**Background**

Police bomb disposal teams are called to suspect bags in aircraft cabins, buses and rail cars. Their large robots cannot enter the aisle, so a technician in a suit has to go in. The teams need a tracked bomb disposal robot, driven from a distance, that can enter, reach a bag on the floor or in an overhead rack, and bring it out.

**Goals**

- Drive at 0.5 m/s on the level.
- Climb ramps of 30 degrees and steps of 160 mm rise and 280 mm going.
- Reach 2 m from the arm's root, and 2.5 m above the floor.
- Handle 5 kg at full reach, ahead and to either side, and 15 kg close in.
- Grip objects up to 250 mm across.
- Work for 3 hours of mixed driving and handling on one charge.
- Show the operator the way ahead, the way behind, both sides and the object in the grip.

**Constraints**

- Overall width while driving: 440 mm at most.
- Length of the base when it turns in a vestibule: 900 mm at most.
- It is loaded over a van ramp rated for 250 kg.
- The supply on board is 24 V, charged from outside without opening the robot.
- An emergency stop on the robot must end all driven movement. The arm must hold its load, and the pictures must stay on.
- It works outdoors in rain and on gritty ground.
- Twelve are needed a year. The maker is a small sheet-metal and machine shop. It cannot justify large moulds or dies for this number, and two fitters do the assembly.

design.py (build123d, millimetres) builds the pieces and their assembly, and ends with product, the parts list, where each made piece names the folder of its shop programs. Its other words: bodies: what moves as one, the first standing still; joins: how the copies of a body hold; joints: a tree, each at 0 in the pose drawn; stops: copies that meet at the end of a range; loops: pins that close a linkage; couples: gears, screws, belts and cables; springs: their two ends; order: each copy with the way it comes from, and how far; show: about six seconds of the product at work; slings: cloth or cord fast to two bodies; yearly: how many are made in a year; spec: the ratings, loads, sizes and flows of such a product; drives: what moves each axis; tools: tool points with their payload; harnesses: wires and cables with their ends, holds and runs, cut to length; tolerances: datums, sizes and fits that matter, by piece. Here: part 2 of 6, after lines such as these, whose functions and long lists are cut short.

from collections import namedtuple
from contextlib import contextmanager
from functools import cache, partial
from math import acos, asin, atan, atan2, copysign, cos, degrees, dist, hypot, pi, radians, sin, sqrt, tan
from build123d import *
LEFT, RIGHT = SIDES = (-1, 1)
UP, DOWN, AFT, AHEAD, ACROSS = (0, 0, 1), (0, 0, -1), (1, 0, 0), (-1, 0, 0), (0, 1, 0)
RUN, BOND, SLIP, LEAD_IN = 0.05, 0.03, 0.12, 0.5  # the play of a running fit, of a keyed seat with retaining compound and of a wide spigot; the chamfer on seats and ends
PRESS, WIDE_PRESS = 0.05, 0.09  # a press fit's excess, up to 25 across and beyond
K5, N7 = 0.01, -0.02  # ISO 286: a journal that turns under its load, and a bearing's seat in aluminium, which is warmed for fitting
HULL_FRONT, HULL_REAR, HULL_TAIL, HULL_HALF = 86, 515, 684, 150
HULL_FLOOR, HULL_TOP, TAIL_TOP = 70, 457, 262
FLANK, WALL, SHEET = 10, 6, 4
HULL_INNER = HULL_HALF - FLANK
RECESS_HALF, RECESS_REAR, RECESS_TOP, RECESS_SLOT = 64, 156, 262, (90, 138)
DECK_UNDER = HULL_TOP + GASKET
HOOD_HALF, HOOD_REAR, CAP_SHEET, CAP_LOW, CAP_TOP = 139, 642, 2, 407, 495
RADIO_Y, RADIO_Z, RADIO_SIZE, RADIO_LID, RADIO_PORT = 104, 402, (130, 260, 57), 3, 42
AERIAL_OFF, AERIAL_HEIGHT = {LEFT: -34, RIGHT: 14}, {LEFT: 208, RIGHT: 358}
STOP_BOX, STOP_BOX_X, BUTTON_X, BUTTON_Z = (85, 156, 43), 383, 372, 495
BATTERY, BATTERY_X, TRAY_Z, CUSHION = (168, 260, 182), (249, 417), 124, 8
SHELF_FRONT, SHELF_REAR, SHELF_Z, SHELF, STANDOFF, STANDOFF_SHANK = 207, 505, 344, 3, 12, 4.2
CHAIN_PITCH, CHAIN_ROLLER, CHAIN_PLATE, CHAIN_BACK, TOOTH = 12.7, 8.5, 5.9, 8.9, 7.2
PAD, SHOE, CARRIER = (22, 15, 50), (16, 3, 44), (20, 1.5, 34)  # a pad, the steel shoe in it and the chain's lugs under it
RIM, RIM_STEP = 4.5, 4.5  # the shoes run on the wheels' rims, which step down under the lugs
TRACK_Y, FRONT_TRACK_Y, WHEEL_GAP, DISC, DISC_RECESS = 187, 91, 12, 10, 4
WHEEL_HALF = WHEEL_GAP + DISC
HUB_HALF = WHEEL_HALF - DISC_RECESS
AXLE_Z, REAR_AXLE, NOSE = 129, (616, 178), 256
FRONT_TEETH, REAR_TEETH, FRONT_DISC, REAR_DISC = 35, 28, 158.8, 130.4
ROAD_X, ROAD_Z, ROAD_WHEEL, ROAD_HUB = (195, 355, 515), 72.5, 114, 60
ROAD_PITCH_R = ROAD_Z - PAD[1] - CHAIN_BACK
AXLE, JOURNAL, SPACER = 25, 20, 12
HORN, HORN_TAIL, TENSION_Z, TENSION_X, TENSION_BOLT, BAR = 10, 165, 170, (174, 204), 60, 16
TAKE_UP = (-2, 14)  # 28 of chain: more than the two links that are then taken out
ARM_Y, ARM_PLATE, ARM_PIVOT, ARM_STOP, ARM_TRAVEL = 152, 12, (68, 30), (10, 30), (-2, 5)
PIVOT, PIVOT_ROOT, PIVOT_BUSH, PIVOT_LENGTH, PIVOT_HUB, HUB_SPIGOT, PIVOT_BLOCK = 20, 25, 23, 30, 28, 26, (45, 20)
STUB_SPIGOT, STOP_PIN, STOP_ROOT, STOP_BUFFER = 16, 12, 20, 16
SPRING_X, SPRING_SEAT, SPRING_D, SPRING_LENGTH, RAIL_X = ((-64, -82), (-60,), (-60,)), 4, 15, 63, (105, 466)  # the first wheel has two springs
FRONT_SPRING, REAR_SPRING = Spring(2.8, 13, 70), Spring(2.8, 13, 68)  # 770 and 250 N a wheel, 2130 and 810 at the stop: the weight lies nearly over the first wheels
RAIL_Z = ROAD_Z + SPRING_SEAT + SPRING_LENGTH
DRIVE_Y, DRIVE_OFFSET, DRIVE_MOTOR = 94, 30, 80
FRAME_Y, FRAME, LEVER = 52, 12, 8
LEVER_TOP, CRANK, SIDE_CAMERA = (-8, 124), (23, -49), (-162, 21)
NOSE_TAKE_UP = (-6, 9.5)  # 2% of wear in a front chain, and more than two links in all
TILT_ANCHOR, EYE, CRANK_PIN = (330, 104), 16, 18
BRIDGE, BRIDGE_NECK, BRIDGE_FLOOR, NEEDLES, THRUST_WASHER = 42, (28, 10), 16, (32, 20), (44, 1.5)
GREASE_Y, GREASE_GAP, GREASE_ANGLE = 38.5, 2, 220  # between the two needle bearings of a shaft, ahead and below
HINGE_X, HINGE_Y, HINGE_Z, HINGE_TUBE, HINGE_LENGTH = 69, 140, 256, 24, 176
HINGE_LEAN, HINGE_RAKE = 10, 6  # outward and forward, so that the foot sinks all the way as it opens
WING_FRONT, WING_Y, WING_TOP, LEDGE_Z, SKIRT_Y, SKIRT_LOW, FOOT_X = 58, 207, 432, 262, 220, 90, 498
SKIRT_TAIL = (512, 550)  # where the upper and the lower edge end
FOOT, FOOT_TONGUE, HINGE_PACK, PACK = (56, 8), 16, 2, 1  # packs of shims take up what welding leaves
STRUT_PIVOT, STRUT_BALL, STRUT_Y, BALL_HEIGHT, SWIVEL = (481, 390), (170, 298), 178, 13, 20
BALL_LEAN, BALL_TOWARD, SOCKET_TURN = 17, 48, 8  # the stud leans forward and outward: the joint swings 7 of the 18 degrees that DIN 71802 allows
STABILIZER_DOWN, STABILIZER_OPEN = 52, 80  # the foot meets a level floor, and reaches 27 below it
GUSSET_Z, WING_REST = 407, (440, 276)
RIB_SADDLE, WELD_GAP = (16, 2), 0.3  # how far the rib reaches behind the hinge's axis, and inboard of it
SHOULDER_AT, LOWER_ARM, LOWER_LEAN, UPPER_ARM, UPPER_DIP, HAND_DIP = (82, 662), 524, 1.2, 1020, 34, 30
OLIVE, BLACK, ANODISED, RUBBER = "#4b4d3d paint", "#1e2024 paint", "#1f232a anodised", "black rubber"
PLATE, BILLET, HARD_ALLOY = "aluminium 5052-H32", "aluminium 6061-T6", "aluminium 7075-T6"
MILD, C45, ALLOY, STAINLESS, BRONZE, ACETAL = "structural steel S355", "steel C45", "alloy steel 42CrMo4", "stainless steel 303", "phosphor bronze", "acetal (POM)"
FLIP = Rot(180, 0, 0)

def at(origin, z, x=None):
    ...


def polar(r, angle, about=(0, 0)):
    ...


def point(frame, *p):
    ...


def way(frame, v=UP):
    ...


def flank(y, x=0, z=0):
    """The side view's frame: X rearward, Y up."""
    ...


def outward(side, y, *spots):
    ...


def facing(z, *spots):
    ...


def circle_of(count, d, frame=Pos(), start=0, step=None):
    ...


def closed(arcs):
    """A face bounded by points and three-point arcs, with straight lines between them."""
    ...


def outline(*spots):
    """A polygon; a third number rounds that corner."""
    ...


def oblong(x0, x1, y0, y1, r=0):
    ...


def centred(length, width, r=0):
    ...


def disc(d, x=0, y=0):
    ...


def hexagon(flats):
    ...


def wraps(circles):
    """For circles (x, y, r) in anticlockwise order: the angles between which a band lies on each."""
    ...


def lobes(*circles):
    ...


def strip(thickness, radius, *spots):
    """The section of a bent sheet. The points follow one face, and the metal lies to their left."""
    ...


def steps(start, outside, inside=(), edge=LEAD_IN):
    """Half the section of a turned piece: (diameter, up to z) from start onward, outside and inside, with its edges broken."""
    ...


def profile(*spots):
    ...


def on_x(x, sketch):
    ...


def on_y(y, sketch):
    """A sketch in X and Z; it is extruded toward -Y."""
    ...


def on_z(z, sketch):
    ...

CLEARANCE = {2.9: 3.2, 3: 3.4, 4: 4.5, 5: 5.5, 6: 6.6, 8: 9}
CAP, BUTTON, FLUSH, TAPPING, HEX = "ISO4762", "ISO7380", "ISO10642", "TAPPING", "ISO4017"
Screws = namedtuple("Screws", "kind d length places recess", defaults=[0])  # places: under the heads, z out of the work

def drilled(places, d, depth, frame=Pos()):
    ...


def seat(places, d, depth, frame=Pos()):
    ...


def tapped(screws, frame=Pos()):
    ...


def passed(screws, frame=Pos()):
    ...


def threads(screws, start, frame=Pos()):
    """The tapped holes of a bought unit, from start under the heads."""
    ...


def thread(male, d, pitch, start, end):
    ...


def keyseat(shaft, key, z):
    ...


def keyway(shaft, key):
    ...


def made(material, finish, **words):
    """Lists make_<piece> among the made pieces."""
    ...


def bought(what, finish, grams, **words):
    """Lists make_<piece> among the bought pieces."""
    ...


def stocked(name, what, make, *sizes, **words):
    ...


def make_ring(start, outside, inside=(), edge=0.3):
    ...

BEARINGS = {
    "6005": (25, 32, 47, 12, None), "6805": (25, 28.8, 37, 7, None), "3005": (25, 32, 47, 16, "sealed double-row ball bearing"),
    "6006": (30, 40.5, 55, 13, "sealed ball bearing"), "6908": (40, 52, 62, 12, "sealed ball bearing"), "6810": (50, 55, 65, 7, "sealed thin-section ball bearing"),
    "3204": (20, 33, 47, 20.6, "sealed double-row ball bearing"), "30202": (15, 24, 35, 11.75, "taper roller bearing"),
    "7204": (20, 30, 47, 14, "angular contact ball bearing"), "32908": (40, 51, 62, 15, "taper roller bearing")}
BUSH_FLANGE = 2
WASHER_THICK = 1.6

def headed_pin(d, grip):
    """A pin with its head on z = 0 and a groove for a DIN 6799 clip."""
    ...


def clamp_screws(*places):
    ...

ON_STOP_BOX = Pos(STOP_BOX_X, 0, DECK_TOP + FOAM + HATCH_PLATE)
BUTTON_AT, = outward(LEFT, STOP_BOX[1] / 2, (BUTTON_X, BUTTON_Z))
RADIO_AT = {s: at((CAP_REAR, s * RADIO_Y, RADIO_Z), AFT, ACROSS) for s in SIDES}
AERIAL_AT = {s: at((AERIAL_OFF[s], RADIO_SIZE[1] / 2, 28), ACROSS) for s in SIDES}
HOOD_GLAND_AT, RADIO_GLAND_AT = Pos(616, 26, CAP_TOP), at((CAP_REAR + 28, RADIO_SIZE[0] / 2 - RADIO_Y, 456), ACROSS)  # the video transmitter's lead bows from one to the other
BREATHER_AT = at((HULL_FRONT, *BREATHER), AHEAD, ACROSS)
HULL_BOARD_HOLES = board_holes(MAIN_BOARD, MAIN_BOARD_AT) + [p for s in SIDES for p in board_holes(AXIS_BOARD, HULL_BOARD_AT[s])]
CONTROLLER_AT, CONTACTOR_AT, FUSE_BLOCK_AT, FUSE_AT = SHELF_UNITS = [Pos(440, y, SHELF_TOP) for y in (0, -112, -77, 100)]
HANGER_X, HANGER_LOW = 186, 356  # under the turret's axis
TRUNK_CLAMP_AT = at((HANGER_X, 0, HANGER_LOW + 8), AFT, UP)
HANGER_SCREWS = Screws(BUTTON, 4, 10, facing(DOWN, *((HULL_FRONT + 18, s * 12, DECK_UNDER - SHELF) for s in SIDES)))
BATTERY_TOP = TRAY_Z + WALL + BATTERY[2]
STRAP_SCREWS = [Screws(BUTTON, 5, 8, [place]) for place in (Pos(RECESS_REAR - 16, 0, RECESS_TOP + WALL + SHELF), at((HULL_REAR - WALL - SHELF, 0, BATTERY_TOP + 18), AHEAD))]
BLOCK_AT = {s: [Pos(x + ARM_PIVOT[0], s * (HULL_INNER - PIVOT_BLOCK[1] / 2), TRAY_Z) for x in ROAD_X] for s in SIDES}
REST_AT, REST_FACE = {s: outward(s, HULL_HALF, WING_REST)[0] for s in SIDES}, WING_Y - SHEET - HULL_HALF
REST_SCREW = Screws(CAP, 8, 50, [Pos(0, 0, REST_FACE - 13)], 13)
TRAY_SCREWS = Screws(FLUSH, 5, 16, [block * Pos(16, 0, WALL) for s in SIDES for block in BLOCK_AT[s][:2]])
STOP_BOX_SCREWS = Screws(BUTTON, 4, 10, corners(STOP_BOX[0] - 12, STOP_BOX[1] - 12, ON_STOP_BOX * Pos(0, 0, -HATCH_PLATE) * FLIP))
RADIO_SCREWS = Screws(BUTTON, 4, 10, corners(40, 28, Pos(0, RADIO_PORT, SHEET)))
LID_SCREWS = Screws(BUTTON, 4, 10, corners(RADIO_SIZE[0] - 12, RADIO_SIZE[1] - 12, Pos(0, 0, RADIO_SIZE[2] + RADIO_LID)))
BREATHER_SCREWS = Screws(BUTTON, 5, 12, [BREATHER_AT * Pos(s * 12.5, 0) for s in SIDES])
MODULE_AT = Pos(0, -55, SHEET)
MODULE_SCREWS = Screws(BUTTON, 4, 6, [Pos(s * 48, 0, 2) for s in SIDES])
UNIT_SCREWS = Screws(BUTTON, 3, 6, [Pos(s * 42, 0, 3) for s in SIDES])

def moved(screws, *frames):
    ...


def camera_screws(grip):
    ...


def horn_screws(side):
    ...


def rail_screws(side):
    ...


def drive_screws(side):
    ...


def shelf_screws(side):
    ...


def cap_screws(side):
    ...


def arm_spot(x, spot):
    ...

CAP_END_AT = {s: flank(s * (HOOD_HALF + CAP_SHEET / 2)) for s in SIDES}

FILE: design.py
@made(PLATE, OLIVE)
def make_hood_cap_end():
    front, top = HULL_REAR + CAP_SHEET, CAP_TOP - CAP_SHEET
    with BuildPart() as p:
        extrude(outline((front, CAP_LOW, 3), (HOOD_REAR, CAP_LOW), (HOOD_REAR, top, CAP_SHEET), (front, top, CAP_SHEET)), CAP_SHEET / 2, both=True)
        passed(cap_screws(LEFT), CAP_END_AT[LEFT])
    return p.part


def radio_housing(side):
    width, height, depth = RADIO_SIZE
    with BuildPart() as p:
        extrude(centred(width, height, 8), depth)
        fillet(p.edges().group_by(Axis.Z)[0], 5)
        extrude(on_z(SHEET, oblong(SHEET - width / 2, width / 2 - SHEET, SHEET - height / 2, height / 2 - 10, 16)), depth, mode=Mode.SUBTRACT)
        drilled(Pos(0, RADIO_PORT, SHEET), 16, SHEET)
        drilled(AERIAL_AT[side], 10, 11)
        if side == LEFT:
            drilled(RADIO_GLAND_AT, 12.5, SHEET, RADIO_AT[side])
        passed(RADIO_SCREWS)
        tapped(LID_SCREWS)
        tapped(moved(MODULE_SCREWS, MODULE_AT))
    return p.part


@made(BILLET, BLACK)
def make_video_radio_housing():
    return radio_housing(LEFT)


@made(BILLET, BLACK)
def make_control_radio_housing():
    return radio_housing(RIGHT)


@made(PLATE, BLACK)
def make_radio_lid():
    with BuildPart() as p:
        extrude(centred(*RADIO_SIZE[:2], 8), RADIO_LID)
        passed(LID_SCREWS, Pos(0, 0, RADIO_SIZE[2]))
    return p.part


@made(BILLET, BLACK)
def make_stop_box():
    length, width, height = STOP_BOX
    with BuildPart() as p:
        extrude(centred(length, width, 8), height)
        fillet(p.edges().group_by(Axis.Z)[-1], 4)
        extrude(centred(length - 2 * SHEET, width - 2 * SHEET, 16), height - SHEET, mode=Mode.SUBTRACT)
        drilled(BUTTON_AT, 22.3, SHEET + 1, ON_STOP_BOX)  # IEC 60947-5 panel hole
        tapped(STOP_BOX_SCREWS, ON_STOP_BOX)
    return p.part


BATTERY_ENDS = (BATTERY_X[0] - BATTERY[0] / 2, BATTERY_X[1] + BATTERY[0] / 2)


@made(BILLET, OLIVE)
def make_pivot_block():  # in the corner of floor and flank: with the flank it gives a pivot stud a seat 30 long, and it carries the battery tray
    with BuildPart() as p:
        extrude(centred(*PIVOT_BLOCK), HULL_FLOOR + WALL - TRAY_Z)
        drilled(outward(LEFT, HULL_INNER, arm_spot(ROAD_X[0], ARM_PIVOT)), PIVOT_ROOT, PIVOT_BLOCK[1], BLOCK_AT[LEFT][0])
        tapped(TRAY_SCREWS, BLOCK_AT[LEFT][0])
    return p.part


@bought("drain plug M12 x 1.5 with one-way umbrella valve", "stainless steel", 8, threads=[thread(True, 12, 1.5, 0, -WALL)])
def make_drain_valve():
    with BuildPart() as p:
        revolve(steps(-WALL, [(12, 0)], edge=0), Axis.Z)
        extrude(hexagon(17), 4)
        drilled(Pos(0, 0, -WALL) * FLIP, 7, WALL + 2)
    return p.part


def tray_outline():
    return oblong(RECESS_REAR + 1, HULL_REAR - WALL - 1, 1 - HULL_INNER, HULL_INNER - 1, 6)


@made(PLATE, "aluminium")
def make_battery_tray():
    with BuildPart() as p:
        extrude(tray_outline(), WALL)
        extrude(oblong(TILT_ANCHOR[0] - 100, TILT_ANCHOR[0] + 24, -54, 54, 10), WALL, mode=Mode.SUBTRACT)
        passed(TRAY_SCREWS, Pos(0, 0, TRAY_Z))
    return p.part


@made("rubber EPDM", RUBBER)
def make_battery_cushion():
    with BuildPart() as p:
        extrude(tray_outline(), CUSHION)
        extrude(oblong(*BATTERY_ENDS, -BATTERY[1] / 2, BATTERY[1] / 2), CUSHION, mode=Mode.SUBTRACT)
    return p.part


@made(PLATE, "aluminium")
def make_battery_strap():
    front, rear, foot = BATTERY_ENDS[0] - 4, HULL_REAR - WALL, RECESS_TOP + WALL
    with BuildPart() as p:
        extrude(on_y(0, strip(SHELF, 4, (RECESS_REAR - 28, foot), (front, foot), (front, BATTERY_TOP), (rear, BATTERY_TOP), (rear, BATTERY_TOP + 28))), 20, both=True)
        for screws in STRAP_SCREWS:
            passed(screws)
    return p.part


@made(PLATE, "aluminium")
def make_electronics_shelf():
    top, half = SHELF_Z + 55, HULL_INNER - PACK
    with BuildPart() as p:
        extrude(on_x(SHELF_FRONT, strip(SHELF, 4, (-half, top), (-half, SHELF_Z), (half, SHELF_Z), (half, top))), SHELF_REAR - SHELF_FRONT)
        drilled(HULL_BOARD_HOLES, STANDOFF_SHANK, 20)
        extrude(on_z(SHELF_Z, oblong(345, 390, 50, 124, 10)), SHELF, mode=Mode.SUBTRACT)
        tapped(moved(UNIT_SCREWS, *SHELF_UNITS))
        for side in SIDES:
            passed(shelf_screws(side))
    return p.part


@made(PLATE, "aluminium")
def make_trunk_hanger():  # the trunk's lower clamp goes with the deck
    with BuildPart() as p:
        extrude(on_y(0, strip(SHELF, 4, (HANGER_X, HANGER_LOW), (HANGER_X, DECK_UNDER - 70), (HANGER_X - 70, DECK_UNDER), (HULL_FRONT + 10, DECK_UNDER))), 20, both=True)
        passed(HANGER_SCREWS)
        tapped(clamp_screws(TRUNK_CLAMP_AT))
    return p.part


# ---------------------------------------------------------------- tracks

AXLE_KEY, DRIVE_KEY, ROLLER_SEAT, GAP_ANGLE = (8, 7, 22), (8, 7, 32), 4.55, 22


def pitch_radius(teeth):
    return CHAIN_PITCH / 2 / sin(pi / teeth)


def chain_pins(circles, phase=0):
    """The pins of a chain of an even number of links round these circles; one lies phase degrees past the middle of the first wrap."""
    spans = wraps(circles)
    legs = []
    for c, (start, end), following in zip(circles, spans, circles[1:] + circles[:1]):
        a, b = polar(c[2], end, c), polar(following[2], end, following)
        legs += [(radians(end - start) * c[2], lambda t, c=c, start=start, end=end: polar(c[2], start + t * (end - start), c)),
                 (dist(a, b), lambda t, a=a, b=b: (a[0] + t * (b[0] - a[0]), a[1] + t * (b[1] - a[1])))]
    length = sum(size for size, _ in legs)
    count, pins = 2 * round(length / CHAIN_PITCH / 2), []
    for k in range(count):
        along = (legs[0][0] / 2 + radians(phase) * circles[0][2] + k * length / count) % length
        for size, place in legs:
            if along <= size:
                pins.append(place(along / size))
                break
            along -= size
    return pins


def pad_places(pins):
    """On every second link: X along the chain, Y outward from the pad's back."""
    return [Pos((a[0] + b[0]) / 2, (a[1] + b[1]) / 2) * Rot(0, 0, degrees(atan2(a[1] - b[1], a[0] - b[0]))) * Pos(0, CHAIN_BACK) for a, b in zip(pins[::2], pins[1::2])]


def gap_angle(pins, centre, toward):
    """Where a sprocket has a roller in a gap."""
    x, y = min(pins, key=lambda p: dist(p, polar(100, toward, centre)))
    return degrees(atan2(y - centre[1], x - centre[0]))


MAIN_LOOP = ((0, AXLE_Z, pitch_radius(FRONT_TEETH)), (ROAD_X[0], ROAD_Z, ROAD_PITCH_R), (ROAD_X[-1], ROAD_Z, ROAD_PITCH_R), (*REAR_AXLE, pitch_radius(REAR_TEETH)))
FRONT_LOOP = ((0, 0, pitch_radius(FRONT_TEETH)), (-NOSE, 0, ROAD_PITCH_R))
MAIN_PINS = chain_pins(MAIN_LOOP)
FRONT_PHASE, REAR_PHASE = gap_angle(MAIN_PINS, (0, AXLE_Z), 180) % (360 / FRONT_TEETH), gap_angle(MAIN_PINS, REAR_AXLE, 25)
FRONT_PINS = chain_pins(FRONT_LOOP, FRONT_PHASE)


RIVETS, RIVET, RIVET_HEAD = facing((0, -1, 0), *((0, 0, s * CHAIN_PITCH) for s in SIDES)), 4.3, (6, 1.4)  # in the holes of ISO 606 K1 attachments


def chain(pins):
    """Link plates, rollers, and the bent lugs that take the pads."""
    length, thickness, width = CARRIER
    normals = [degrees(atan2(b[1] - a[1], b[0] - a[0])) - 90 for a, b in zip(pins[-1:] + pins[:-1], pins[1:] + pins[:1])]
    outer = closed([[polar(CHAIN_PLATE, n + a, p) for a in (-45, 0, 45)] for p, n in zip(pins, normals)])
    inner = closed([[polar(CHAIN_PLATE, n + a, p) for a in (225, 180, 135)] for p, n in zip(pins, normals)])
    plates = Face(outer.outer_wire(), [inner.outer_wire()])
    with BuildPart() as p:
        extrude([on_z(3.9, plates), on_z(-7.4, plates)], 3.5)
        extrude([on_z(-8.5, disc(CHAIN_ROLLER, *pin)) for pin in pins], 17)
        extrude([place * on_z(z, oblong(-5, 5, -6, -1.5)) for place in pad_places(pins) for z in (-7, 5)], 2)
        lugs = centred(length, width) - [disc(RIVET + 0.2, 0, rivet.position.Z) for rivet in RIVETS]
        extrude([place * on_y(0, lugs.face()) for place in pad_places(pins)], thickness)
    return p.part


@bought(f"roller chain 08B-1 with K1 lugs on both sides, {len(MAIN_PINS)} links", "blackened steel", 1950, material="steel")
def make_main_chain():
    return chain(MAIN_PINS)


@bought(f"roller chain 08B-1 with K1 lugs on both sides, {len(FRONT_PINS)} links", "blackened steel", 1070, material="steel")
def make_front_chain():
    return chain(FRONT_PINS)


def track_shoe(*pin):
    """A plate with two pins of these steps."""
    length, thickness, width = SHOE
    with BuildPart() as p:
        extrude(on_y(thickness, centred(length, width, 2)), thickness)
        add([place * Solid.revolve(steps(0, pin, edge=0), 360, Axis.Z) for place in RIVETS])
    return p.part


def shoe_blank():
    return track_shoe((RIVET, CARRIER[1] + round(RIVET_HEAD[1] * (RIVET_HEAD[0] / RIVET) ** 2, 1)))


@made("cast steel", "blackened steel", set=True)
def make_track_shoe():  # its pins are riveted over the chain's lugs: 80 MPa in them when one pad takes a side's peak pull
    return track_shoe((RIVET, CARRIER[1]), (RIVET_HEAD[0], CARRIER[1] + RIVET_HEAD[1]))


@made("rubber NR", "#38383b rubber")
def make_track_pad():
    """Vulcanised onto its shoe."""
    length, height, width = PAD
    with BuildPart() as p:
        extrude(outline((-length / 2, 0), (length / 2, 0), (length / 2 - 2.5, height, 5), (2.5 - length / 2, height, 5)), width / 2, both=True)
        extrude(on_x(0, outline((0, -width / 2), (height + 1, 2 - width / 2, 4), (height + 1, width / 2 - 2, 4), (0, width / 2))), length, both=True, mode=Mode.INTERSECT)
        extrude(on_y(SHOE[1], centred(SHOE[0], SHOE[2], 2)), SHOE[1], mode=Mode.SUBTRACT)
    return p.part


DISC_SCREWS = Screws(BUTTON, 5, 16, circle_of(6, 50, Pos(0, 0, HUB_HALF), 30))
END_SCREW = Screws(FLUSH, 8, 20, [Pos(0, 0, 5.5)])


def sprocket(teeth, hub, screws=None):
    r, step = pitch_radius(teeth), 360 / teeth
    apex = r - ROLLER_SEAT / sin(radians(GAP_ANGLE)), 0
    gap = outline((*apex, ROLLER_SEAT), *(polar(18, s * GAP_ANGLE, apex) for s in SIDES))
    with BuildPart() as p:
        revolve(steps(-WHEEL_GAP, [(hub, -TOOTH / 2), (round(2 * r + 6), TOOTH / 2), (hub, WHEEL_GAP)], [(AXLE + RUN, WHEEL_GAP)]), Axis.Z)
        extrude([Rot(0, 0, k * step) * gap for k in range(teeth)], TOOTH, both=True, mode=Mode.SUBTRACT)
        keyway(AXLE, AXLE_KEY)
        if screws:
            tapped(screws)
    return p.part


@made(C45, "blackened steel")
def make_front_sprocket():
    return sprocket(FRONT_TEETH, 64, DISC_SCREWS)


@made(C45, "blackened steel")
def make_rear_sprocket():
    return sprocket(REAR_TEETH, 56)


def rim(d):
    return [(d - 2 * RIM_STEP, WHEEL_HALF - RIM), (d, WHEEL_HALF)]


def wheel_disc(d, recess, screws=None):
    with BuildPart() as p:
        revolve(steps(WHEEL_GAP, rim(d), [(AXLE + RUN, HUB_HALF), (recess, WHEEL_HALF)], 1), Axis.Z)
        if screws:
            passed(screws)
        else:
            keyway(AXLE, DRIVE_KEY)
    return p.part


@made(BILLET, OLIVE)
def make_front_wheel_disc():
    return wheel_disc(FRONT_DISC, 68, DISC_SCREWS)


@made(BILLET, OLIVE)
def make_rear_wheel_disc():
    return wheel_disc(REAR_DISC, 36)


@made(STAINLESS, OLIVE)
def make_end_washer():
    with BuildPart() as p:
        revolve(steps(0, [(33, END_SCREW.places[0].position.Z)]), Axis.Z)
        passed(END_SCREW)
    return p.part


AXLE_END = TRACK_Y + HUB_HALF
AXLE_BEARING, AXLE_SPAN = BEARINGS["3005"][3], (FRONT_TRACK_Y + HUB_HALF + SPACER, TRACK_Y - HUB_HALF - SPACER)
AXLE_SCREWS = Screws(BUTTON, 6, 16, circle_of(4, 73, Pos(0, 0, HULL_HALF + HORN), 45))


@made(ALLOY, "blackened steel")
def make_front_shaft():
    with BuildPart() as p:
        revolve(steps(BRIDGE_FLOOR + 1, [(AXLE, FRAME_Y + FRAME + THRUST_WASHER[1] + 0.3), (38, FRONT_TRACK_Y - HUB_HALF), (AXLE + K5, AXLE_END - 0.5)]), Axis.Z)
        for y in (FRONT_TRACK_Y, TRACK_Y):
            keyseat(AXLE, AXLE_KEY, y)
        tapped(moved(END_SCREW, Pos(0, 0, AXLE_END)))
    return p.part


@made(STAINLESS, "stainless steel")
def make_axle_spacer():
    with BuildPart() as p:
        revolve(steps(0, [(31, SPACER)], [(AXLE + 0.2, SPACER)]), Axis.Z)
    return p.part


@made(STAINLESS, "stainless steel")
def make_bearing_spacer():
    start, end = AXLE_SPAN[0] + AXLE_BEARING, AXLE_SPAN[1] - AXLE_BEARING
    with BuildPart() as p:
        revolve(steps(start, [(31, end)], [(AXLE + 0.2, end)], 0.3), Axis.Z)
    return p.part


@made(BILLET, OLIVE)
def make_axle_housing():
    first, end = AXLE_SPAN
    with BuildPart() as p:
        revolve(steps(first, [(58, HULL_HALF - 8), (86, HULL_HALF), (57.8, end)], [(47 + N7, first + AXLE_BEARING), (42, end - AXLE_BEARING), (47 + N7, end)]), Axis.Z)
        tapped(AXLE_SCREWS)
    return p.part


@made(HARD_ALLOY, OLIVE)
def make_axle_horn():
    here, low = flank(-HULL_HALF - HORN / 2, 0, AXLE_Z), RAIL_Z + BAR + 2 - AXLE_Z
    with BuildPart() as p:
        extrude(outline((-46, -54, 44), (96, -24, 10), (98, low, 6), (HORN_TAIL, low, 2), (HORN_TAIL, 90, 6), (70, 112, 8), (-46, 22, 44)), HORN / 2, both=True)
        drilled(Pos(0, 0, HORN / 2), 58, HORN)
        passed(moved(AXLE_SCREWS, *outward(LEFT, 0, (0, AXLE_Z))), here)
        slot = lobes(*((x, 0, CLEARANCE[8] / 2) for x in TAKE_UP))
        extrude([here.inverse() * place * slot for place in horn_screws(LEFT).places], -WASHER_THICK - HORN, mode=Mode.SUBTRACT)
    return p.part


@made(BILLET, OLIVE)
def make_tension_block():
    length = TENSION_X[1] - TENSION_X[0]
    with BuildPart() as p:
        extrude(centred(BAR, BAR), length)
        drilled(FLIP, 8, length)
    return p.part


RAIL_AT = {s: Pos(0, s * (HULL_HALF + BAR / 2), RAIL_Z + BAR / 2) for s in SIDES}
SPRING_PIN = (8, 24, 8)  # diameter, length, depth in its hole

@made(BILLET, OLIVE)
def make_spring_rail():
    with BuildPart() as p:
        extrude(on_x(RAIL_X[0], centred(BAR, BAR)), RAIL_X[1] - RAIL_X[0])
        passed(rail_screws(LEFT), RAIL_AT[LEFT])
        drilled(facing(DOWN, *((wheel + x, 0, -BAR / 2) for wheel, seats in zip(ROAD_X, SPRING_X) for x in seats)), SPRING_PIN[0], BAR)
    return p.part


def about(spot, centre, angle):
    return polar(dist(spot, centre), degrees(atan2(spot[1] - centre[1], spot[0] - centre[0])) + angle, centre)


def suspension_arm(seats):
    x, top, rear, high = min(seats), SPRING_SEAT, ARM_PIVOT[0] + 19, ARM_PIVOT[1] + 19
    with BuildPart() as p:
        extrude(outline((x - 9, top, 1), (x - 9, top - 16, 4), (16, -20, 20), (rear, high - 30, 18), (rear, high, 18), (-6, high, 18), (-30, top, 20)), ARM_PLATE / 2, both=True)
        drilled(Pos(0, 0, ARM_PLATE / 2), STUB_SPIGOT, ARM_PLATE)
        drilled(Pos(*ARM_PIVOT, ARM_PLATE / 2), HUB_SPIGOT + 0.3, ARM_PLATE)
        ends = [about(ARM_STOP, ARM_PIVOT, a) for a in ARM_TRAVEL]
        drilled(Pos((ends[0][0] + ends[1][0]) / 2, (ends[0][1] + ends[1][1]) / 2, ARM_PLATE / 2), STOP_BUFFER + round(dist(*ends) + 0.1, 1), ARM_PLATE)
        drilled(facing(ACROSS, *((x, top, 0) for x in seats)), SPRING_PIN[0], SPRING_PIN[2] + 3)
    return p.part


@made(MILD, OLIVE)
def make_front_suspension_arm():
    return suspension_arm(SPRING_X[0])


@made(MILD, OLIVE)
def make_suspension_arm():
    return suspension_arm(SPRING_X[1])


ARM_FACE, PIVOT_START = ARM_Y + ARM_PLATE - HULL_HALF, THRUST_WASHER[1] + 0.1  # from the flank outward
PIVOT_END = PIVOT_START + PIVOT_LENGTH + 0.2
PIVOT_SCREW = Screws(FLUSH, 6, 16, [Pos(0, 0, 4)])


@made(ALLOY, "blackened steel")
def make_pivot_stud():  # a wheel at its stop in a skid turn, 140 N m, gives 180 MPa in the stud and 50 on its seat
    root = -FLANK - PIVOT_BLOCK[1]
    with BuildPart() as p:
        revolve(steps(root - 3, [(29, root), (PIVOT_ROOT + PRESS, -0.3), (PIVOT - RUN, PIVOT_END)]), Axis.Z)
        tapped(moved(PIVOT_SCREW, Pos(0, 0, PIVOT_END)))
    return p.part


@made(MILD, OLIVE)
def make_pivot_hub():  # reaches out between the wheels; the same load gives 38 MPa at the edge of its bush, of 140 allowed
    end = PIVOT_START + PIVOT_LENGTH
    with BuildPart() as p:
        revolve(steps(PIVOT_START, [(HUB_SPIGOT, ARM_FACE), (PIVOT_HUB, end)], edge=0.3), Axis.Z)
        seat(Pos(0, 0, end), PIVOT_BUSH, PIVOT_LENGTH)
    return p.part


@made(BRONZE, "bronze")
def make_pivot_washer():
    with BuildPart() as p:
        revolve(steps(0, [(PIVOT_HUB - 1, PIVOT_SCREW.places[0].position.Z)]), Axis.Z)
        passed(PIVOT_SCREW)
    return p.part


@made(ALLOY, "zinc steel")
def make_stop_stud():
    with BuildPart() as p:
        revolve(steps(-FLANK, [(STOP_ROOT + PRESS, 0), (28, ARM_Y - HULL_HALF - 0.3), (STOP_PIN, ARM_FACE)]), Axis.Z)
    return p.part


def coil(spring):
    with BuildPart() as p:
        revolve(steps(0, [(SPRING_D, SPRING_LENGTH)], [(SPRING_D - 2 * spring.wire, SPRING_LENGTH)], 0), Axis.Z)
    return p.part


@made("spring steel", "blackened steel")
def make_front_suspension_spring():
    return coil(FRONT_SPRING)


@made("spring steel", "blackened steel")
def make_suspension_spring():
    return coil(REAR_SPRING)


WHEEL_BEARING = (-12, -12 + BEARINGS["3204"][3])
WHEEL_RECESS, CAP_SEAT, CAP_FACE = 72, 17.5, 20
HUB_CAP_SCREWS = Screws(FLUSH, 3, 8, circle_of(3, 55, Pos(0, 0, CAP_FACE), 90))


@made(MILD, OLIVE)
def make_stub_axle():
    face = ARM_Y + ARM_PLATE - TRACK_Y
    with BuildPart() as p:
        revolve(steps(face - ARM_PLATE, [(STUB_SPIGOT - RUN, face), (28, WHEEL_BEARING[0]), (JOURNAL, WHEEL_BEARING[1] - 0.6)]), Axis.Z)
        tapped(moved(END_SCREW, Pos(0, 0, WHEEL_BEARING[1])))
    return p.part


@made(BILLET, OLIVE)
def make_road_wheel():
    with BuildPart() as p:
        revolve(steps(-WHEEL_HALF, [(ROAD_HUB + WIDE_PRESS, WHEEL_GAP), *rim(ROAD_WHEEL)], [(41, WHEEL_BEARING[0]), (47 + N7, CAP_SEAT), (WHEEL_RECESS, WHEEL_HALF)], 1), Axis.Z)
        tapped(HUB_CAP_SCREWS)
    return p.part


@made(ACETAL, "black plastic")
def make_wheel_tyre():
    with BuildPart() as p:
        revolve(steps(-WHEEL_GAP, [(2 * (ROAD_PITCH_R - CHAIN_PLATE), WHEEL_GAP)], [(ROAD_HUB, WHEEL_GAP)]), Axis.Z)
    return p.part


@made(C45, OLIVE)
def make_wheel_flange():
    with BuildPart() as p:
        revolve(steps(WHEEL_GAP, rim(ROAD_WHEEL), [(ROAD_HUB, WHEEL_HALF)], 1), Axis.Z)
    return p.part


@made(BILLET, OLIVE)
def make_hub_cap():  # its spigot slips into the bore and holds the bearing's outer ring
    with BuildPart() as p:
        revolve(steps(WHEEL_BEARING[1], [(46.6, CAP_SEAT), (WHEEL_RECESS - 0.6, CAP_FACE), (22, WHEEL_HALF)], [(41, 16), (0, WHEEL_HALF)]), Axis.Z)
        passed(HUB_CAP_SCREWS)
    return p.part


ROLLER_LENGTH = 50


@made(ACETAL, "black plastic")
def make_return_roller():
    middle, end = TRACK_Y - HULL_HALF, ROLLER_LENGTH - 0.2
    with BuildPart() as p:
        revolve(steps(0.2, [(24, middle - 16), (49, middle - 9.5), (30, middle + 9.5), (49, end)], [(12.1, end)]), Axis.Z)
    return p.part


DRIVE = "right-angle gear motor 24 V 450 W, 30:1, 36 N m, with spring brake, encoder and sealed output bearings"
DRIVE_AT = {s: Pos(REAR_AXLE[0], s * DRIVE_Y, REAR_AXLE[1]) for s in SIDES}
DRIVE_TOP = 272


@bought(DRIVE, "dark grey paint", 9800, threads=[t for s in SIDES for t in threads(drive_screws(s), FLANK, DRIVE_AT[s])])
def make_traction_gearmotor():
    half = HULL_INNER - DRIVE_Y
    with BuildPart() as p:
        extrude(on_y(0, outline((-78, -50, 10), (50, -50, 48), (50, 66, 20), (-78, 66, 6))), half, both=True)
        extrude(on_y(0, disc(50)), half + 4, both=True)
        revolve(Pos(-DRIVE_OFFSET, 0) * steps(66, [(60, 80), (DRIVE_MOTOR, 226), (DRIVE_MOTOR - 6, DRIVE_TOP)], edge=2), Axis((-DRIVE_OFFSET, 0, 0), UP))
        extrude([on_z(100, disc(5, *polar(DRIVE_MOTOR / 2, 15 + 30 * k, (-DRIVE_OFFSET, 0)))) for k in range(12)], 116, mode=Mode.SUBTRACT)
        extrude(on_y(0, disc(32.1)), half + 4, both=True, mode=Mode.SUBTRACT)
        for side in SIDES:
            tapped(drive_screws(side), DRIVE_AT[side])
    return p.part


@bought(DRIVE, "steel", 900, threads=threads(moved(END_SCREW, Pos(0, 0, AXLE_END)), 6))
def make_traction_shaft():
    with BuildPart() as p:
        revolve(steps(2 * DRIVE_Y - HULL_INNER, [(32, TRACK_Y - HUB_HALF), (AXLE, AXLE_END - 0.5)]), Axis.Z)
        keyseat(AXLE, DRIVE_KEY, TRACK_Y)
        tapped(moved(END_SCREW, Pos(0, 0, AXLE_END)))
    return p.part


# ---------------------------------------------------------------- front frame

LEVER_Y = FRAME_Y - LEVER
FRAME_AT = {s: flank(s * (FRAME_Y + FRAME / 2), 0, AXLE_Z) for s in SIDES}
LEVER_AT = {s: flank(s * (LEVER_Y + LEVER / 2), 0, AXLE_Z) for s in SIDES}
NOSE_AT = flank(0, -NOSE, AXLE_Z)
NOSE_TIP = NOSE + 26


def on_frame(spot):
    return spot[0], AXLE_Z + spot[1]


SIDE_CAMERA_AT = {s: outward(s, FRAME_Y + FRAME, on_frame(SIDE_CAMERA))[0] for s in SIDES}
GREASE_AT = [Rot(0, 0, GREASE_ANGLE) * at((BRIDGE / 2 + WIDE_PRESS / 2, 0, s * GREASE_Y), AFT, ACROSS) for s in SIDES]  # on the bridge
FRAME_CLAMP_AT = at((-30, LEVER_Y, AXLE_Z + 30), (0, -1, 0), AFT)


def lever_screws(side):
    return Screws(BUTTON, 8, 20, facing((0, -side, 0), *((x, side * LEVER_Y, AXLE_Z + z) for x, z in ((-104, 2), (-72, 2), (-40, 2)))))


def bar_screws(side):
    return Screws(BUTTON, 8, 20, outward(side, FRAME_Y, on_frame(LEVER_TOP)))


NOSE_SCREWS = Screws(CAP, 6, 35, facing(AHEAD, *((-NOSE_TIP, s * (FRAME_Y + FRAME / 2), AXLE_Z) for s in SIDES)))


@made(HARD_ALLOY, OLIVE)
def make_front_frame():
    x, z = SIDE_CAMERA
    with BuildPart() as p:
        extrude(outline((32, -33, 30), (32, 33, 30), (x + 34, 20, 8), (x + 18, z + 16, 10), (x - 18, z + 16, 10), (x - 34, 18, 8), (-NOSE_TIP, 18, 8), (-NOSE_TIP, -18, 8), (x, -18, 40)), FRAME / 2, both=True)
        drilled(Pos(0, 0, FRAME / 2), BRIDGE, FRAME)
        drilled(Pos(x, z, FRAME / 2), 12.5, FRAME)
        extrude(lobes(*((-NOSE - ahead, 0, JOURNAL / 2 + 0.1) for ahead in NOSE_TAKE_UP)), FRAME, both=True, mode=Mode.SUBTRACT)
        tapped(lever_screws(LEFT), FRAME_AT[LEFT])
        passed(moved(camera_screws(FRAME), SIDE_CAMERA_AT[LEFT]), FRAME_AT[LEFT])
        passed(NOSE_SCREWS, FRAME_AT[LEFT])
    return p.part


@made(MILD, OLIVE)
def make_lever_plate():
    with BuildPart() as p:
        extrude(lobes((-112, 8, 20), (*CRANK, 18), (2, 0, 34), (*LEVER_TOP, 12)), LEVER / 2, both=True)
        drilled(Pos(0, 0, LEVER / 2), BRIDGE + 0.5, LEVER)
        drilled(Pos(*CRANK, LEVER / 2), CRANK_PIN, LEVER)
        drilled(Pos(-8, 68, LEVER / 2), 30, LEVER)
        passed(lever_screws(LEFT), LEVER_AT[LEFT])
        passed(bar_screws(LEFT), LEVER_AT[LEFT])
        tapped(clamp_screws(FRAME_CLAMP_AT), LEVER_AT[RIGHT])
    return p.part


@made(ALLOY, "blackened steel")
def make_axle_bridge():  # joins the two front shafts into one beam from horn to horn; the tilt rod passes its neck
    neck, half = BRIDGE_NECK
    end, body = FRAME_Y + FRAME, BRIDGE + WIDE_PRESS
    with BuildPart() as p:
        revolve(steps(-end, [(body, -half), (neck, half), (body, end)]), Axis.Z)
        seat([face * Pos(0, 0, end) for face in (Pos(), FLIP)], NEEDLES[0], end - BRIDGE_FLOOR)
        drilled(GREASE_AT, 6, 8)
    return p.part


@bought("grease nipple DIN 71412 A, M6, short thread", "zinc steel", 3, threads=[thread(True, 6, 1, 0, -4.5)])
def make_grease_nipple():
    with BuildPart() as p:
        revolve(steps(-4.5, [(6, 3), (4.5, 5.5), (6.5, 10)]), Axis.Z)
        extrude(hexagon(7), 3)
    return p.part


@made(STAINLESS, "stainless steel")
def make_cross_bar():
    with BuildPart() as p:
        revolve(steps(-LEVER_Y, [(18, LEVER_Y)]), Axis.Z)
        for side in SIDES:
            tapped(bar_screws(side), flank(0, *on_frame(LEVER_TOP)))
    return p.part


@made(C45, OLIVE)
def make_nose_axle():
    end = FRONT_TRACK_Y + WHEEL_BEARING[1]
    with BuildPart() as p:
        revolve(steps(0.6 - end, [(JOURNAL, -FRAME_Y), (26, FRAME_Y), (JOURNAL, end - 0.6)]), Axis.Z)
        tapped(moved(END_SCREW, Pos(0, 0, end), FLIP * Pos(0, 0, end)))
        tapped(NOSE_SCREWS, NOSE_AT)
    return p.part


@made(STAINLESS, "stainless steel")
def make_nose_spacer():
    length = FRONT_TRACK_Y + WHEEL_BEARING[0] - FRAME_Y - FRAME
    with BuildPart() as p:
        revolve(steps(0, [(30, length)], [(JOURNAL + 0.2, length)]), Axis.Z)
    return p.part


@made(ALLOY, "zinc steel")
def make_crank_pin():
    return headed_pin(CRANK_PIN, 2 * FRAME_Y)


@made(STAINLESS, "stainless steel")
def make_crank_spacer():
    with BuildPart() as p:
        revolve(steps(EYE / 2 + 1.2, [(25, LEVER_Y - 0.1)], [(CRANK_PIN + 0.1, LEVER_Y - 0.1)]), Axis.Z)
    return p.part


ANCHOR_GRIP = EYE + 0.4 + 2 * FLANK


@made(ALLOY, "zinc steel")
def make_anchor_pin():
    return headed_pin(12, ANCHOR_GRIP)


def along(start, end, y):
    """An actuator's frame: z from its anchor to its rod's end, y across the robot."""
    d = Vector(end[0] - start[0], 0, end[1] - start[1])
    return at((start[0], y, start[1]), d, Vector(ACROSS).cross(d))


TILT = "self-locking linear actuator 24 V 100 W, 8 kN, stroke 115, with limit switches and absolute SSI encoder"
TILT_AT, TILT_LENGTH = along(TILT_ANCHOR, on_frame(CRANK), 0), dist(TILT_ANCHOR, on_frame(CRANK))


@bought(TILT, "dark grey paint", 2200)
def make_tilt_actuator():
    with BuildPart() as p:
        extrude(on_z(22, oblong(-18, 18, -20, 50, 8)), 64)
        extrude(on_y(0, disc(35, 0, 50)), 112)
        extrude(on_y(0, outline((-12, -12, 11), (12, -12, 11), (12, 24), (-12, 24))), EYE / 2, both=True)
        revolve(steps(86, [(22, 232)], [(16.1, 232)], 0), Axis.Z)
        drilled(Pos(0, 0, 86), 16.1, 10)
        extrude(on_y(0, disc(12)), EYE, both=True, mode=Mode.SUBTRACT)
    return p.part


@bought(TILT, "stainless steel", 300)
def make_tilt_rod():
    with BuildPart() as p:
        revolve(steps(TILT_LENGTH - 200, [(16, TILT_LENGTH - 12)]), Axis.Z)
        extrude(on_y(0, disc(32, 0, TILT_LENGTH)), EYE / 2 + 1, both=True)
        extrude(on_y(0, disc(CRANK_PIN, 0, TILT_LENGTH)), EYE, both=True, mode=Mode.SUBTRACT)
    return p.part


@bought("lever gaiter of coated fabric, oval foot 38 x 86, elastic neck 22", RUBBER, 20, material="fabric")
def make_actuator_gaiter():
    wall = RECESS_REAR - SHEET
    oval = lambda x, r, ends: on_x(x, lobes(*((0, z, r) for z in ends)))
    with BuildPart() as p:
        extrude(oval(wall, 19, RECESS_SLOT), -2)
        loft([oval(wall - 2, 16, RECESS_SLOT), oval(wall - 30, 15, (85, 89))], ruled=True)
        loft([oval(wall, 14, RECESS_SLOT), oval(wall - 28, 13, (85, 89))], ruled=True, mode=Mode.SUBTRACT)
        drilled(TILT_AT * Pos(0, 0, 220), 22, 20)
    return p.part


def bullet_camera(d, length, grip):
    with BuildPart() as p:
        revolve(steps(0, [(d - 3, length - 14), (d, length)], [(0, length - 6), (d - 8, length)], 1), Axis.Z)
        tapped(camera_screws(grip))
    return p.part


def make_camera_window(d):
    """The lens, in its ring of lamps."""
    with BuildPart() as p:
        revolve(steps(0, [(d, 2), (0.45 * d, 4)]), Axis.Z)
        extrude([on_z(2, disc(0.14 * d, *polar(0.36 * d, 45 * k))) for k in range(8)], 1.5)
    return p.part


SIDE_CAM, DRIVE_CAM = "sealed camera 12 V 2 W with lamp ring, 50 x 60", "sealed camera 12 V 2 W with lamp ring, 38 x 60"
CAMERA_LENGTH = 60
SIDE_WINDOW = stocked("Side camera window", SIDE_CAM, make_camera_window, 42, finish="#101418 plastic", grams=10)
DRIVE_WINDOW = stocked("Driving camera window", DRIVE_CAM, make_camera_window, 30, finish="#4c4a36 plastic", grams=6)


@bought(SIDE_CAM, "aluminium", 190, threads=threads(camera_screws(FRAME), FRAME))
def make_side_camera():
    return bullet_camera(50, CAMERA_LENGTH, FRAME)


@bought(DRIVE_CAM, BLACK, 130, threads=threads(camera_screws(WALL), WALL))
def make_driving_camera():
    return bullet_camera(38, CAMERA_LENGTH, WALL)


# ---------------------------------------------------------------- stabilizers: drawn for the left, and mirrored for the right

HINGE_AT = {s: Pos(HINGE_X, s * HINGE_Y, HINGE_Z) * Rot(0, -HINGE_RAKE, 0) * Rot(-s * HINGE_LEAN, 0, 0) for s in SIDES}
BALL_AT = {s: Pos(STRUT_BALL[0], s * STRUT_Y, STRUT_BALL[1]) * Rot(0, 0, 180 - s * BALL_TOWARD) * Rot(0, BALL_LEAN, 0) for s in SIDES}
BALL_POST, BALL_POST_LENGTH = 22, (STRUT_BALL[1] - LEDGE_Z - WALL) / cos(radians(BALL_LEAN)) - BALL_HEIGHT
HINGE_HEAD = HINGE_LENGTH + BUSH_FLANGE + HINGE_PACK  # under the upper lug
HINGE_GRIP = HINGE_HEAD + BUSH_FLANGE + 2 * FLANK + PACK
FOOT_AT = {s: Pos(FOOT_X, s * (SKIRT_Y - FOOT[1] / 2), SKIRT_LOW) for s in SIDES}
SOLE = Plane(FOOT_AT[LEFT].inverse() * HINGE_AT[LEFT] * Rot(0, 0, STABILIZER_DOWN) * HINGE_AT[LEFT].inverse())  # the floor, as the open foot meets it


def foot_screws(side):
    return Screws(FLUSH, 3, 8, facing((0, -side, 0), *((FOOT_X + 7 * k, side * (SKIRT_Y - FOOT[1]), SKIRT_LOW + FOOT_TONGUE / 2) for k in (-3, -1, 1, 3))))


def hinge_spot(z):
    """The x and y of the left hinge's axis at that height."""
    return point(HINGE_AT[LEFT], 0, 0, (z - HINGE_Z) / way(HINGE_AT[LEFT])[2])[:2]


@made(PLATE, OLIVE)
def make_left_wing():
    r = HINGE_TUBE / 2 / cos(radians(HINGE_LEAN))
    seam = [(hinge_spot(z)[1] - r + closer, z) for z, closer in ((WING_TOP, 1), ((WING_TOP + HINGE_Z) / 2, -0.05), (HINGE_Z, 1))]  # hollow, as the hinge tube crosses it
    with BuildPart() as p:
        extrude(on_z(LEDGE_Z, strip(SHEET, 10, (WING_FRONT, -HINGE_Y), (WING_FRONT, -WING_Y), (490, -WING_Y))), WING_TOP - 10 - LEDGE_Z)
        extrude(on_x(WING_FRONT, closed([seam, [(0, HINGE_Z)], [(0, WING_TOP)]])), SHEET, mode=Mode.SUBTRACT)
        extrude(on_y(0, outline((208, WING_TOP), (336, 293, 12), (490, 278), (490, WING_TOP))), WING_Y, mode=Mode.SUBTRACT)
        extrude(on_x(92, strip(SHEET, 5, (32 - WING_Y, WING_TOP), (-WING_Y, WING_TOP), (-WING_Y, WING_TOP - 12))), 116)
    return p.part


@made(PLATE, OLIVE)
def make_right_wing():
    with BuildPart() as p:
        add(mirror(make_left_wing(), Plane.XZ, mode=Mode.PRIVATE))
    return p.part


@made(PLATE, OLIVE)
def make_left_skirt():
    low, (top, bottom) = LEDGE_Z - 10, SKIRT_TAIL
    with BuildPart() as p:
        extrude(on_y(SHEET - SKIRT_Y, outline((104, low), (104, 240, 3), (212, 240, 10), (286, 202, 40), (404, SKIRT_LOW, 8), (bottom, SKIRT_LOW, 3), (bottom, 132, 20), (top, low, 3))), SHEET)
        extrude(on_x(104, strip(SHEET, 5, (30 - SKIRT_Y, LEDGE_Z), (-SKIRT_Y, LEDGE_Z), (-SKIRT_Y, low))), top - 140)
        tapped(foot_screws(LEFT))
    return p.part


@made(PLATE, OLIVE)
def make_right_skirt():
    with BuildPart() as p:
        add(mirror(make_left_skirt(), Plane.XZ, mode=Mode.PRIVATE))
    return p.part


@made(PLATE, OLIVE)
def make_wing_rib():  # its saddle is welded round the hinge tube, and takes the foot's pull past the wing's thin edge
    wall, front, r = STRUT_Y + SHEET - WING_Y, WING_FRONT + SHEET - STRUT_BALL[0], HINGE_TUBE / 2 + WELD_GAP
    low, high = ((x - STRUT_BALL[0], y + STRUT_Y) for x, y in map(hinge_spot, (LEDGE_Z, LEDGE_Z + WALL)))
    rear, tip = (round(centre + reach) for centre, reach in zip(low, RIB_SADDLE))
    with BuildPart() as p:
        extrude(outline((front, wall, 12), (90, wall), (90, wall + 6), (24, 22, 10), (rear, 22, 4), (rear, tip), (front, tip)), WALL / 2, both=True)
        extrude(lobes((*high, r), (*low, r), (front - HINGE_TUBE, high[1], r)), WALL, both=True, mode=Mode.SUBTRACT)
    return p.part


@made(BILLET, OLIVE)
def make_ball_post():
    with BuildPart() as p:
        extrude(disc(BALL_POST), -2 * BALL_POST_LENGTH)
        split(bisect_by=Plane(Pos(0, 0, -BALL_POST_LENGTH) * Rot(0, -BALL_LEAN, 0)))
        drilled(Pos(), 8, 2 * BALL_POST_LENGTH)
    return p.part


@made(ACETAL, "black plastic")
def make_wing_rest():  # the actuator draws the folded wing against it with 80 N; it is shimmed to the gauge of 440 over the skirts, which leaves the skirt 4 from the track and the foot 3 from the wheel
    with BuildPart() as p:
        revolve(steps(PACK, [(22, REST_FACE)]), Axis.Z)
        passed(REST_SCREW)
    return p.part


@made(PLATE, OLIVE)
def make_wing_gusset():
    x, y = hinge_spot(GUSSET_Z - WALL / 2)
    wall, front, tube, clear = SHEET - WING_Y, WING_FRONT + SHEET, round(x + HINGE_TUBE / 2 + 0.1, 1), round(y - HINGE_TUBE / 2)
    with BuildPart() as p:
        extrude(outline((front, wall, 12), (130, wall), (130, wall + 6), (tube + 10, clear + 18, 6), (tube, clear + 18), (tube, clear + 4), (front, clear)), WALL / 2, both=True)
    return p.part


@made(BILLET, OLIVE)
def make_hinge_tube():
    with BuildPart() as p:
        revolve(steps(0, [(HINGE_TUBE, HINGE_LENGTH)], [(16, 14), (14, HINGE_LENGTH - 14), (16, HINGE_LENGTH)]), Axis.Z)
    return p.part


@made(STAINLESS, "stainless steel")
def make_hinge_pin():
    return headed_pin(12, HINGE_GRIP)


@made(ACETAL, "black plastic")
def make_left_stabilizer_foot():  # slides onto the floor, and then lies flat on it
    length, width = FOOT
    with BuildPart() as p:
        extrude(on_z(FOOT_TONGUE, centred(length, width)), -60)
        split(bisect_by=SOLE)
        extrude(oblong(-length, length, -width, SHEET - width / 2), FOOT_TONGUE, mode=Mode.SUBTRACT)
        passed(foot_screws(LEFT), FOOT_AT[LEFT])
    return p.part


@made(ACETAL, "black plastic")
def make_right_stabilizer_foot():
    with BuildPart() as p:
        add(mirror(make_left_stabilizer_foot(), Plane.XZ, mode=Mode.PRIVATE))
    return p.part


FORK_LOW, FORK_HIGH, FORK_HALF, STRUT_EYE = 12, 20, 13, 14
FORK_ROOM = FORK_LOW + FORK_HIGH + PACK + 0.1  # between its two lugs


@made(HARD_ALLOY, "aluminium")
def make_cardan_fork():
    with BuildPart() as p:
        extrude(on_y(0, outline((-9, -FORK_LOW, 8), (SWIVEL + 9, -FORK_LOW), (SWIVEL + 9, FORK_HIGH), (SWIVEL - 9, FORK_HIGH), (-9, 7, 8))), FORK_HALF, both=True)
        extrude(on_x(SWIVEL / 2, centred(STRUT_EYE + 0.2, 60)), -SWIVEL, mode=Mode.SUBTRACT)
        drilled(at((0, FORK_HALF, 0), ACROSS), 8, 2 * FORK_HALF)
        drilled(Pos(SWIVEL, 0, FORK_HIGH), 8, FORK_LOW + FORK_HIGH)
    return p.part


@made(STAINLESS, "stainless steel")
def make_swivel_pin():  # the strut's thrust passes midway between its two lugs: 80 MPa at 750 N
    return headed_pin(8, FORK_ROOM + 2 * FLANK)


@made(STAINLESS, "stainless steel")
def make_cardan_pin():
    return headed_pin(8, 2 * FORK_HALF)


STRUT = "self-locking linear actuator 24 V 40 W, 750 N, stroke 130, with limit switches and absolute SSI encoder"
STRUT_AT, STRUT_LENGTH = {s: along(STRUT_PIVOT, STRUT_BALL, s * STRUT_Y) for s in SIDES}, dist(STRUT_PIVOT, STRUT_BALL)
STRUT_CASE, STRUT_SECTION = (24, 128, 224), (-55, 31, -23, 23, 3)
BALL_JOINT, SOCKET_SHANK = "angle ball joint DIN 71802, ball 13, M8", 30


@bought(STRUT, "#aab0b2 plastic", 650)
def make_stabilizer_actuator():
    with BuildPart() as p:
        extrude(on_z(STRUT_CASE[0], oblong(*STRUT_SECTION)), STRUT_CASE[1] - STRUT_CASE[0])
        extrude(on_y(0, outline((-8, -8, 7), (8, -8, 7), (8, 32), (-8, 32))), STRUT_EYE / 2, both=True)
        drilled(Pos(0, 0, STRUT_CASE[1]), 14.1, 94)
        extrude([on_y(y, oblong(-46, 8, STRUT_CASE[0] + 14, STRUT_CASE[1] - 14, 3)) for y in STRUT_SECTION[2:4]], 0.8, both=True, mode=Mode.SUBTRACT)
        extrude(on_y(0, disc(8)), STRUT_EYE, both=True, mode=Mode.SUBTRACT)
    return p.part


@bought(STRUT, BLACK, 120)
def make_stabilizer_actuator_tube():
    with BuildPart() as p:
        extrude(on_z(STRUT_CASE[1], oblong(*STRUT_SECTION)), 4)
        revolve(steps(STRUT_CASE[1] + 4, [(24, STRUT_CASE[2])], edge=0), Axis.Z)
        drilled(Pos(0, 0, STRUT_CASE[2]), 14.1, 100)
    return p.part


@bought(STRUT, "stainless steel", 150, threads=[thread(True, 8, 1.25, STRUT_LENGTH - SOCKET_SHANK, STRUT_LENGTH - SOCKET_SHANK + 12)])
def make_stabilizer_rod():
    with BuildPart() as p:
        revolve(steps(50, [(14, STRUT_LENGTH - SOCKET_SHANK), (8, STRUT_LENGTH - SOCKET_SHANK + 12)]), Axis.Z)
    return p.part


@bought(BALL_JOINT, "zinc steel", 35, threads=[thread(False, 8, 1.25, -SOCKET_SHANK, 16 - SOCKET_SHANK)])
def make_ball_socket():
    with BuildPart() as p:
        Sphere(10)
        revolve(steps(-SOCKET_SHANK, [(13, -5)], [(8, 17 - SOCKET_SHANK), (0, -5)]), Axis.Z)
        Sphere(6.55, mode=Mode.SUBTRACT)
        extrude(on_x(-4.5, centred(24, 22)), -10, mode=Mode.SUBTRACT)  # the neck meets this rim at 18 degrees
    return p.part


@bought(BALL_JOINT, "zinc steel", 25, threads=[thread(True, 8, 1.25, -BALL_HEIGHT, -BALL_HEIGHT - 15)])
def make_ball_stud():
    with BuildPart() as p:
        Sphere(6.5)
        revolve(steps(-BALL_HEIGHT - 15, [(8, -BALL_HEIGHT), (13, 3 - BALL_HEIGHT), (6, -4)]), Axis.Z)
    return p.part


# ---------------------------------------------------------------- electrical units of the base

BATTERY_POSTS = {"+": (55, 100), "-": (55, -100)}


@bought("gel battery 12 V 60 Ah", "grey plastic", 20000)
def make_battery():
    with BuildPart() as p:
        extrude(centred(*BATTERY[:2], 6), BATTERY[2])
        for post in BATTERY_POSTS.values():
            stud(*post, BATTERY[2])
    return p.part


STUD_SEAT, STUD = 4, 9


def stud(x, y, z, frame=Pos()):
    """An M6 terminal."""
    extrude(frame * on_z(z, disc(13, x, y)), STUD_SEAT)
    extrude(frame * on_z(z, disc(6, x, y)), STUD_SEAT + STUD)


def flanged_unit(width, height, studs):
    with BuildPart() as p:
        extrude(centred(96, min(width, 30), 4), 3)
        extrude(centred(72, width, 4), height)
        for spot in studs:
            stud(*spot, height)
        passed(UNIT_SCREWS)
    return p.part


CONTROLLER_HEIGHT, CONTACTOR_HEIGHT, FUSE_HEIGHT = 28, 44, 18
CONTROLLER_STUDS = {"B+": (-22, -48), "B-": (-22, 48), "L+": (24, -48), "L-": (24, -28), "R+": (24, 48), "R-": (24, 28)}
TWO_STUDS = {"front": (-22, 0), "rear": (22, 0)}
ISOLATOR_DEPTH = 34
ISOLATOR_STUDS = [(s * 9, 0, ISOLATOR_DEPTH) for s in SIDES]


@bought("two-channel motor controller 24 V, 2 x 40 A, CAN, with brake outputs and encoder inputs", "black plastic", 450)
def make_traction_controller():
    return flanged_unit(120, CONTROLLER_HEIGHT, CONTROLLER_STUDS.values())


@bought("contactor 100 A, coil 24 V 4 W", "black plastic", 350)
def make_contactor():
    return flanged_unit(40, CONTACTOR_HEIGHT, TWO_STUDS.values())


@bought("fuse holder with MIDI fuse 32 V 70 A", "black plastic", 70)
def make_fuse_holder():
    return flanged_unit(26, FUSE_HEIGHT, TWO_STUDS.values())


@bought("blade fuse block 32 V, two inputs of two ways: 5 A, 7.5 A, 7.5 A and 20 A", "black plastic", 110,
        threads=[{"male": True, "d": 6, "pitch": 1, "from": (*spot, CONTACTOR_HEIGHT + STUD_SEAT), "to": (*spot, CONTACTOR_HEIGHT + STUD_SEAT + STUD)} for spot in TWO_STUDS.values()])
def make_fuse_block():
    return flanged_unit(26, CONTACTOR_HEIGHT, TWO_STUDS.values())


BUSBAR, BUSBAR_SPAN = 2, dist(point(CONTACTOR_AT), point(FUSE_BLOCK_AT))


@made("copper", "tin")
def make_busbar():  # from a stud of the contactor to one of the fuse block, so that no thin wire is left unfused
    with BuildPart() as p:
        extrude(lobes((0, 0, 7), (0, BUSBAR_SPAN, 7)), BUSBAR)
        drilled([Pos(0, y, BUSBAR) for y in (0, BUSBAR_SPAN)], CLEARANCE[6], BUSBAR)
    return p.part


@bought("battery isolator switch 32 V 100 A, M36", "black plastic", 140, threads=[thread(True, 36, 1.5, 0, -10)])
def make_isolator():
    with BuildPart() as p:
        revolve(steps(-ISOLATOR_DEPTH, [(33, -10), (36, 0), (46, 5), (22, 12)]), Axis.Z)
        extrude(on_z(12, centred(8, 40, 3)), 14)
        for spot in ISOLATOR_STUDS:
            stud(*spot, FLIP)
    return p.part


def round_socket():
    with BuildPart() as p:
        revolve(steps(-16, [(13, -10), (16, 0), (22, 2), (16, 3.5)]), Axis.Z)
    return p.part


@bought("sealed panel socket M16, 4 poles, with cap", "stainless steel", 30, threads=[thread(True, 16, 1.5, 0, -10)])
def make_panel_socket():
    return round_socket()


@bought("sealed power socket M16, 4 poles of 7 A, keyed for the charger, with cap", "stainless steel", 30, threads=[thread(True, 16, 1.5, 0, -10)])
def make_charging_socket():
    return round_socket()


@bought("breather with membrane and sealed two-hole flange", "aluminium", 16, material="aluminium", threads=threads(BREATHER_SCREWS, WALL, BREATHER_AT))
def make_breather():  # behind the wall
    with BuildPart() as p:
        extrude(on_z(-WALL, centred(38, 16, 6)), -11)
        drilled(Pos(0, 0, -WALL), 10, 9)
        tapped(BREATHER_SCREWS, BREATHER_AT)
    return p.part


@bought("sealed hybrid panel socket M12 in an M16 body, 4 poles of 6 A and 4 for signals", "stainless steel", 30, threads=[thread(True, 16, 1.5, 0, -10)])
def make_motor_socket():
    return round_socket()


STOP = "emergency stop button 22 mm, latching, 2 NC contacts 24 V 6 A"


@bought(STOP, "#e0b81c plastic", 45, threads=[thread(True, 22, 1, 0, -14)])
def make_stop_switch():
    with BuildPart() as p:
        revolve(steps(-40, [(20, -14), (22, 0), (38, 8), (26, 14)], [(0, 2), (14.1, 14)]), Axis.Z)
    return p.part


@bought(STOP, "#c8281e plastic", 12)
def make_stop_knob():
    with BuildPart() as p:
        revolve(profile((0, 6), (7, 6), (7, 18), (17, 18), (17, 36, 6), (0, 36)), Axis.Z)
    return p.part


def panel_nut(d, pitch):
    return stocked(f"Panel nut M{d}", f"panel nut M{d} x {pitch}", make_ring, 0, [(d + 6, 6)], [(d, 6)], finish="black plastic", material="PA6", threads=[thread(False, d, pitch, 0, 6)])


MODULE = (84, 120, 28)


def radio_module():
    with BuildPart() as p:
        extrude(centred(108, 30, 4), 2)
        extrude(centred(*MODULE[:2], 4), MODULE[2])
        passed(MODULE_SCREWS)
    return p.part


@bought("video transmitter 12 V 8 W", "aluminium", 450)
def make_video_transmitter():
    return radio_module()


@bought("radio modem 12 V 5 W", "aluminium", 420)
def make_radio_modem():
    return radio_module()

def aerial(height, coil, turns=0):
    """The loading coil is open if its turns are given, and else lies in a sleeve."""
    low, high = coil
    with BuildPart() as p:
        revolve(profile((0, -14), (5, -14), (5, 0), (16, 0), (16, 4), (7, 20), (4, 40), (1.5, 48), (1.5, low), (5, low + 2), (5, high - 2), (1.5, high),
                        (1.5, height - 12), (3.5, height - 10), (3.5, height), (0, height)), Axis.Z)
        if turns:
            extrude(on_z(low + 5, disc(12)), high - low - 10, mode=Mode.SUBTRACT)
            helix = Edge.make_helix((high - low - 7) / turns, high - low - 7, 3.6, (0, 0, low + 3.5))
            sweep(Plane(helix @ 0, z_dir=helix % 0) * disc(2.2), helix, is_frenet=True)
    return p.part


@bought("whip aerial 1.3 GHz, M10 foot", "#2c2c31 plastic", 45, threads=[thread(True, 10, 1.5, 0, -14)])
def make_video_aerial():
    return aerial(AERIAL_HEIGHT[LEFT], (70, 86))


@bought("whip aerial 433 MHz, M10 foot", "#2c2c31 plastic", 60, threads=[thread(True, 10, 1.5, 0, -14)])
def make_control_aerial():
    return aerial(AERIAL_HEIGHT[RIGHT], (108, 168), 5)


# ---------------------------------------------------------------- turret and shoulder

SHOULDER = at((SHOULDER_AT[0], 0, SHOULDER_AT[1]), ACROSS, AFT)
LOWER = SHOULDER * Rot(0, 0, LOWER_LEAN - 90)
ELBOW_IN_LOWER = Pos(LOWER_ARM, 0) * Rot(0, 0, -90 - LOWER_LEAN - UPPER_DIP)
UPPER = LOWER * ELBOW_IN_LOWER
